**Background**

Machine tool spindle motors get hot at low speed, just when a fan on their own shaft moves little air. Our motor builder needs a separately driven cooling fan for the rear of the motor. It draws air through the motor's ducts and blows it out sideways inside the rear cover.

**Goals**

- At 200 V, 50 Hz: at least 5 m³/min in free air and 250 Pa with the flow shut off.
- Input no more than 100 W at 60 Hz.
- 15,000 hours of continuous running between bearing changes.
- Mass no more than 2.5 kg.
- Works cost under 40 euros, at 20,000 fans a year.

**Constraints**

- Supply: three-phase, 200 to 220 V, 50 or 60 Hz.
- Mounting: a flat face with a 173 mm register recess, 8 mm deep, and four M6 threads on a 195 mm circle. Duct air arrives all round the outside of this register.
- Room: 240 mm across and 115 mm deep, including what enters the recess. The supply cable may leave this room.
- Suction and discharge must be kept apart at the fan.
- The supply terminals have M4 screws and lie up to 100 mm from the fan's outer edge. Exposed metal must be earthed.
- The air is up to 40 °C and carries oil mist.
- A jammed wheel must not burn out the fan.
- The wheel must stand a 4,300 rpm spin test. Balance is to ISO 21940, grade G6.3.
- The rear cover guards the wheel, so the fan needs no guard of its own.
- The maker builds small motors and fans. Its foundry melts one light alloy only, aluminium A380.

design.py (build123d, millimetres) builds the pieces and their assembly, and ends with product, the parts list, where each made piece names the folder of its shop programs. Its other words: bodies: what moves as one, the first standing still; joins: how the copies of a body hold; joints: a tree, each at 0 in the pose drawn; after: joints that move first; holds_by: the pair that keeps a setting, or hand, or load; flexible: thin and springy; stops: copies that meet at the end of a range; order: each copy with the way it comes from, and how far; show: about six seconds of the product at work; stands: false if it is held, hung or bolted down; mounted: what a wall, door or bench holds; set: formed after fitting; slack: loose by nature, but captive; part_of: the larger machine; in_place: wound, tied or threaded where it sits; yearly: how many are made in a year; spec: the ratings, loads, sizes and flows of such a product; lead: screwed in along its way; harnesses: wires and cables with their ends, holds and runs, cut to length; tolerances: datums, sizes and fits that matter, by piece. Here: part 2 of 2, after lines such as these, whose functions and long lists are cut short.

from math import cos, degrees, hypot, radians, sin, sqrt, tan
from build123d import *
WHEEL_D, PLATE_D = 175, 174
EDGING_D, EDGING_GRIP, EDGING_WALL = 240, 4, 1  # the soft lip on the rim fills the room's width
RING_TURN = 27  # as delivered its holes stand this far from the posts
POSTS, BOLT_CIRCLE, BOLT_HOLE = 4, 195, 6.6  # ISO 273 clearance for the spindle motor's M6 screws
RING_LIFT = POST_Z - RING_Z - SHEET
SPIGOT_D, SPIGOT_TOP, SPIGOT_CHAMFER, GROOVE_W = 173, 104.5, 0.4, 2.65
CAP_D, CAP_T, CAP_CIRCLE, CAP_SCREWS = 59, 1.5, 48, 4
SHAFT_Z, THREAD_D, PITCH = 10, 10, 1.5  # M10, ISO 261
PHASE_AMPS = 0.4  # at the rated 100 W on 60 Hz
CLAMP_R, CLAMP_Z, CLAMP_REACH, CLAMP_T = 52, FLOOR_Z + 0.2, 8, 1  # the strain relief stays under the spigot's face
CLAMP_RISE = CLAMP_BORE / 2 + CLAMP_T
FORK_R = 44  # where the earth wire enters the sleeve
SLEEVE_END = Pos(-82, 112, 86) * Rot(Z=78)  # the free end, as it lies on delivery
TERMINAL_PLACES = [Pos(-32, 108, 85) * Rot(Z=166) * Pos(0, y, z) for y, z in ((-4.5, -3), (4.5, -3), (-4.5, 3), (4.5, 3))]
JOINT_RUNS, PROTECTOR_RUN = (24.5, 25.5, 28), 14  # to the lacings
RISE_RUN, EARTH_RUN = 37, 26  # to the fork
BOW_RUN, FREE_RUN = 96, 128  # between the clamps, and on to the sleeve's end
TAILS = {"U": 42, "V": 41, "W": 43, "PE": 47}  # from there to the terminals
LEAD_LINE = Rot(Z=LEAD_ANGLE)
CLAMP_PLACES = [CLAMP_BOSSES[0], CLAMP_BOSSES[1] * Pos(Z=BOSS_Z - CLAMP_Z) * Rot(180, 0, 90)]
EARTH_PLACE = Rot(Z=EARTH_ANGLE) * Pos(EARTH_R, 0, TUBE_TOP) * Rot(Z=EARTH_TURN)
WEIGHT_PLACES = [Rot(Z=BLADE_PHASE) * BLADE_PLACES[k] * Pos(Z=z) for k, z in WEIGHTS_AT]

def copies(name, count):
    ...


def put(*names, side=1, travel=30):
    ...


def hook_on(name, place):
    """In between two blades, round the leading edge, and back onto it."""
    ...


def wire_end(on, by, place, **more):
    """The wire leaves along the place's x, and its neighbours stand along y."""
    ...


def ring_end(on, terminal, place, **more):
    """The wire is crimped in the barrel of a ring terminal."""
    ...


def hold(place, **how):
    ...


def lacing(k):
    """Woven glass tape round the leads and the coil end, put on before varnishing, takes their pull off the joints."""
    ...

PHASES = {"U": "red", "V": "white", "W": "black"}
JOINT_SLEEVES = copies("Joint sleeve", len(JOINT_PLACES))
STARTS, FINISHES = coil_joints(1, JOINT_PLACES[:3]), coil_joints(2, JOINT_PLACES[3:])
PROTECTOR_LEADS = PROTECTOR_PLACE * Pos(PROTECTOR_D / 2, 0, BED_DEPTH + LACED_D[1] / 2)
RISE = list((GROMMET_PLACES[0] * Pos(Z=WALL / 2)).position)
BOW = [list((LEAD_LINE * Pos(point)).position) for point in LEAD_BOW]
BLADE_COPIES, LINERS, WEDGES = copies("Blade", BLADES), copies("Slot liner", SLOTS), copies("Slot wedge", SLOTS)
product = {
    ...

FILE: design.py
    "harnesses": [
        # The phases' finishes meet in the protector, which opens this star point when the winding overheats
        {"name": "Star point", "after": "Thermal protector-1",
         "ends": {**FINISHES, "protector": wire_end("Thermal protector-1", "lead", PROTECTOR_LEADS, pitch=1.5)},
         "holds": {"lacing": lacing(1)},
         "runs": [*[[joint, length, "lacing"] for joint, length in zip(FINISHES, JOINT_RUNS)], ["lacing", PROTECTOR_RUN, "protector"]],
         "wires": [[joint, f"{joint}.1", f"protector.{k}", "AWG22 PTFE yellow", PHASE_AMPS] for k, joint in enumerate(FINISHES, 1)]},
        # Motor lead wire for 300 V and 150 C (UL 3398) in black coated glass-fibre sleeving.
        # The free terminals fit the M4 screws of the spindle motor's terminal block, and are crimped on after threading
        {"name": "Lead", "after": "Earth screw-1",
         "ends": {**STARTS, "earth": ring_end("Earth screw-1", "Earth terminal-1", EARTH_PLACE),
                  **{net: ring_end(terminal, terminal, place, fitted_in_place=True)
                     for net, terminal, place in zip(TAILS, copies("Terminal", 4), TERMINAL_PLACES)}},
         "holds": {"lacing": lacing(0), "fork": hold(LEAD_LINE * Pos(FORK_R, 0, CLAMP_Z + CLAMP_RISE)),
                   **{name: hold(place * Pos(0, -CLAMP_REACH, CLAMP_RISE), by=clamp, after=clamp)
                      for name, clamp, place in zip(("dish clamp", "rim clamp"), copies("Cable clamp", 2), CLAMP_PLACES)},
                   "sleeve end": hold(SLEEVE_END)},
         "runs": [*[[joint, length, "lacing"] for joint, length in zip(STARTS, JOINT_RUNS)],
                  {"via": ["lacing", RISE_RUN, RISE, "fork"], "cover": "sleeve"},
                  ["earth", EARTH_RUN, "fork"],
                  {"via": ["fork", CLAMP_R - FORK_R, "dish clamp", BOW_RUN, *BOW, "rim clamp", FREE_RUN, "sleeve end"], "cover": "sleeve"},
                  *[["sleeve end", length, net] for net, length in TAILS.items()]],
         "wires": [*[[phase, f"{phase}1.1", f"{phase}.1", f"AWG20 XLPE {colour}", PHASE_AMPS] for phase, colour in PHASES.items()],
                   ["PE", "earth.1", "PE.1", "AWG20 XLPE green-yellow"]]},
    ],
    "order": [
        {"put": ["Bracket-1"]},
        put(*copies("Grommet", 2)),
        # The inserter draws coils and wedges in with one stroke, before the coil ends are formed; listed in turn
        {"group": "stator", "steps": [{"put": ["Stator core-1"]}, put(*LINERS, travel=35), put(*WEDGES, travel=35),
                                      {"put": ["Winding-1"], "in_place": "wound"}, *map(put, JOINT_SLEEVES), put("Thermal protector-1")]},
        put("@stator", side=-1, travel=55),  # its leads go through the inner grommet first, and are drawn up as it is pressed on
        put("Earth terminal-1"), put("Serrated washer-5"), put("Earth screw-1"),
        put("Cable clamp-1"), put("Plain washer-1"), put("Screw-5"),
        put("Cable clamp-2", side=-1), put("Plain washer-2", side=-1), put("Screw-6", side=-1),
        put(*copies("Terminal", 4)),
        {"put": copies("Terminal sleeve", 4), "from": list(TERMINAL_PLACES[0].x_axis.direction), "travel": 10},
        {"group": "spindle", "steps": [{"put": ["Shaft-1"]}, put("Bearing outer ring-1", "Bearing inner ring-1", travel=70),
                                       put("Spacer-1", travel=60), put("Bearing outer ring-2", "Bearing inner ring-2"),
                                       {"put": ["Retaining ring-1"], "from": [-1, 0, 0], "travel": 25}]},
        put("@spindle", travel=100),
        {"group": "caged core", "steps": [{"put": ["Rotor core-1"]}, put("Squirrel cage-1")]},  # cast in place
        # The back plate is staked to the plated cup while an anvil can still stand inside
        {"group": "rotor", "steps": [{"put": ["Rotor cup-1"]}, put("Back plate-1", side=-1), put("@caged core", travel=55),
                                     put(*BLADE_COPIES, travel=85), put("Shroud-1", travel=45)]},
        {"group": "lipped ring", "steps": [{"put": ["Inlet ring-1"]}, put("Rim lip-1")]},
        put("@lipped ring", side=-1, travel=65),
        put("@rotor", side=-1, travel=75),
        put("Lock washer-1", side=-1),
        {**put("Nut-1", side=-1), "lead": PITCH, "at": [0, 0, SHAFT_Z]},  # against a key in the shaft's other end
        put("Wave washer-1"),
        put("Bearing cap-1"),
        put(*copies("Serrated washer", CAP_SCREWS)),
        put(*copies("Screw", CAP_SCREWS)),
        # The finished fan is balanced on its own bearings, in two planes, to ISO 21940 G6.3
        *[hook_on(clip, place) for clip, place in zip(copies("Balance clip", 2), WEIGHT_PLACES)],
    ],
    "show": [{"move": {"ring.slide": RING_LIFT, "ring.turn": -RING_TURN}, "seconds": 1},
             {"move": {"wheel": 1440}, "seconds": 5, "steady": True}],
    # The load is the starting torque at 220 V, 50 Hz; running takes 0.10/0.14 N m.
    "spec": {"volts": 200, "watts": 70, "size": [EDGING_D, EDGING_D, SPIGOT_TOP], "grams": 2470,
             "loads": [{"joint": "wheel", "newton_metres": 0.4}],
             "flows": [{"of": "air", "bar": 0.004, "in": [60, 60, 84], "out": [WHEEL_D / 2, 0, 20], "bore": 10}],
             "mates": [["Bracket-1", f"PCD {BOLT_CIRCLE}"], ["Inlet ring-1", f"PCD {BOLT_CIRCLE}"],
                       ["Bracket-1", "housing seat 6000"], ["Shaft-1", "shaft seat 6000"]]},
}
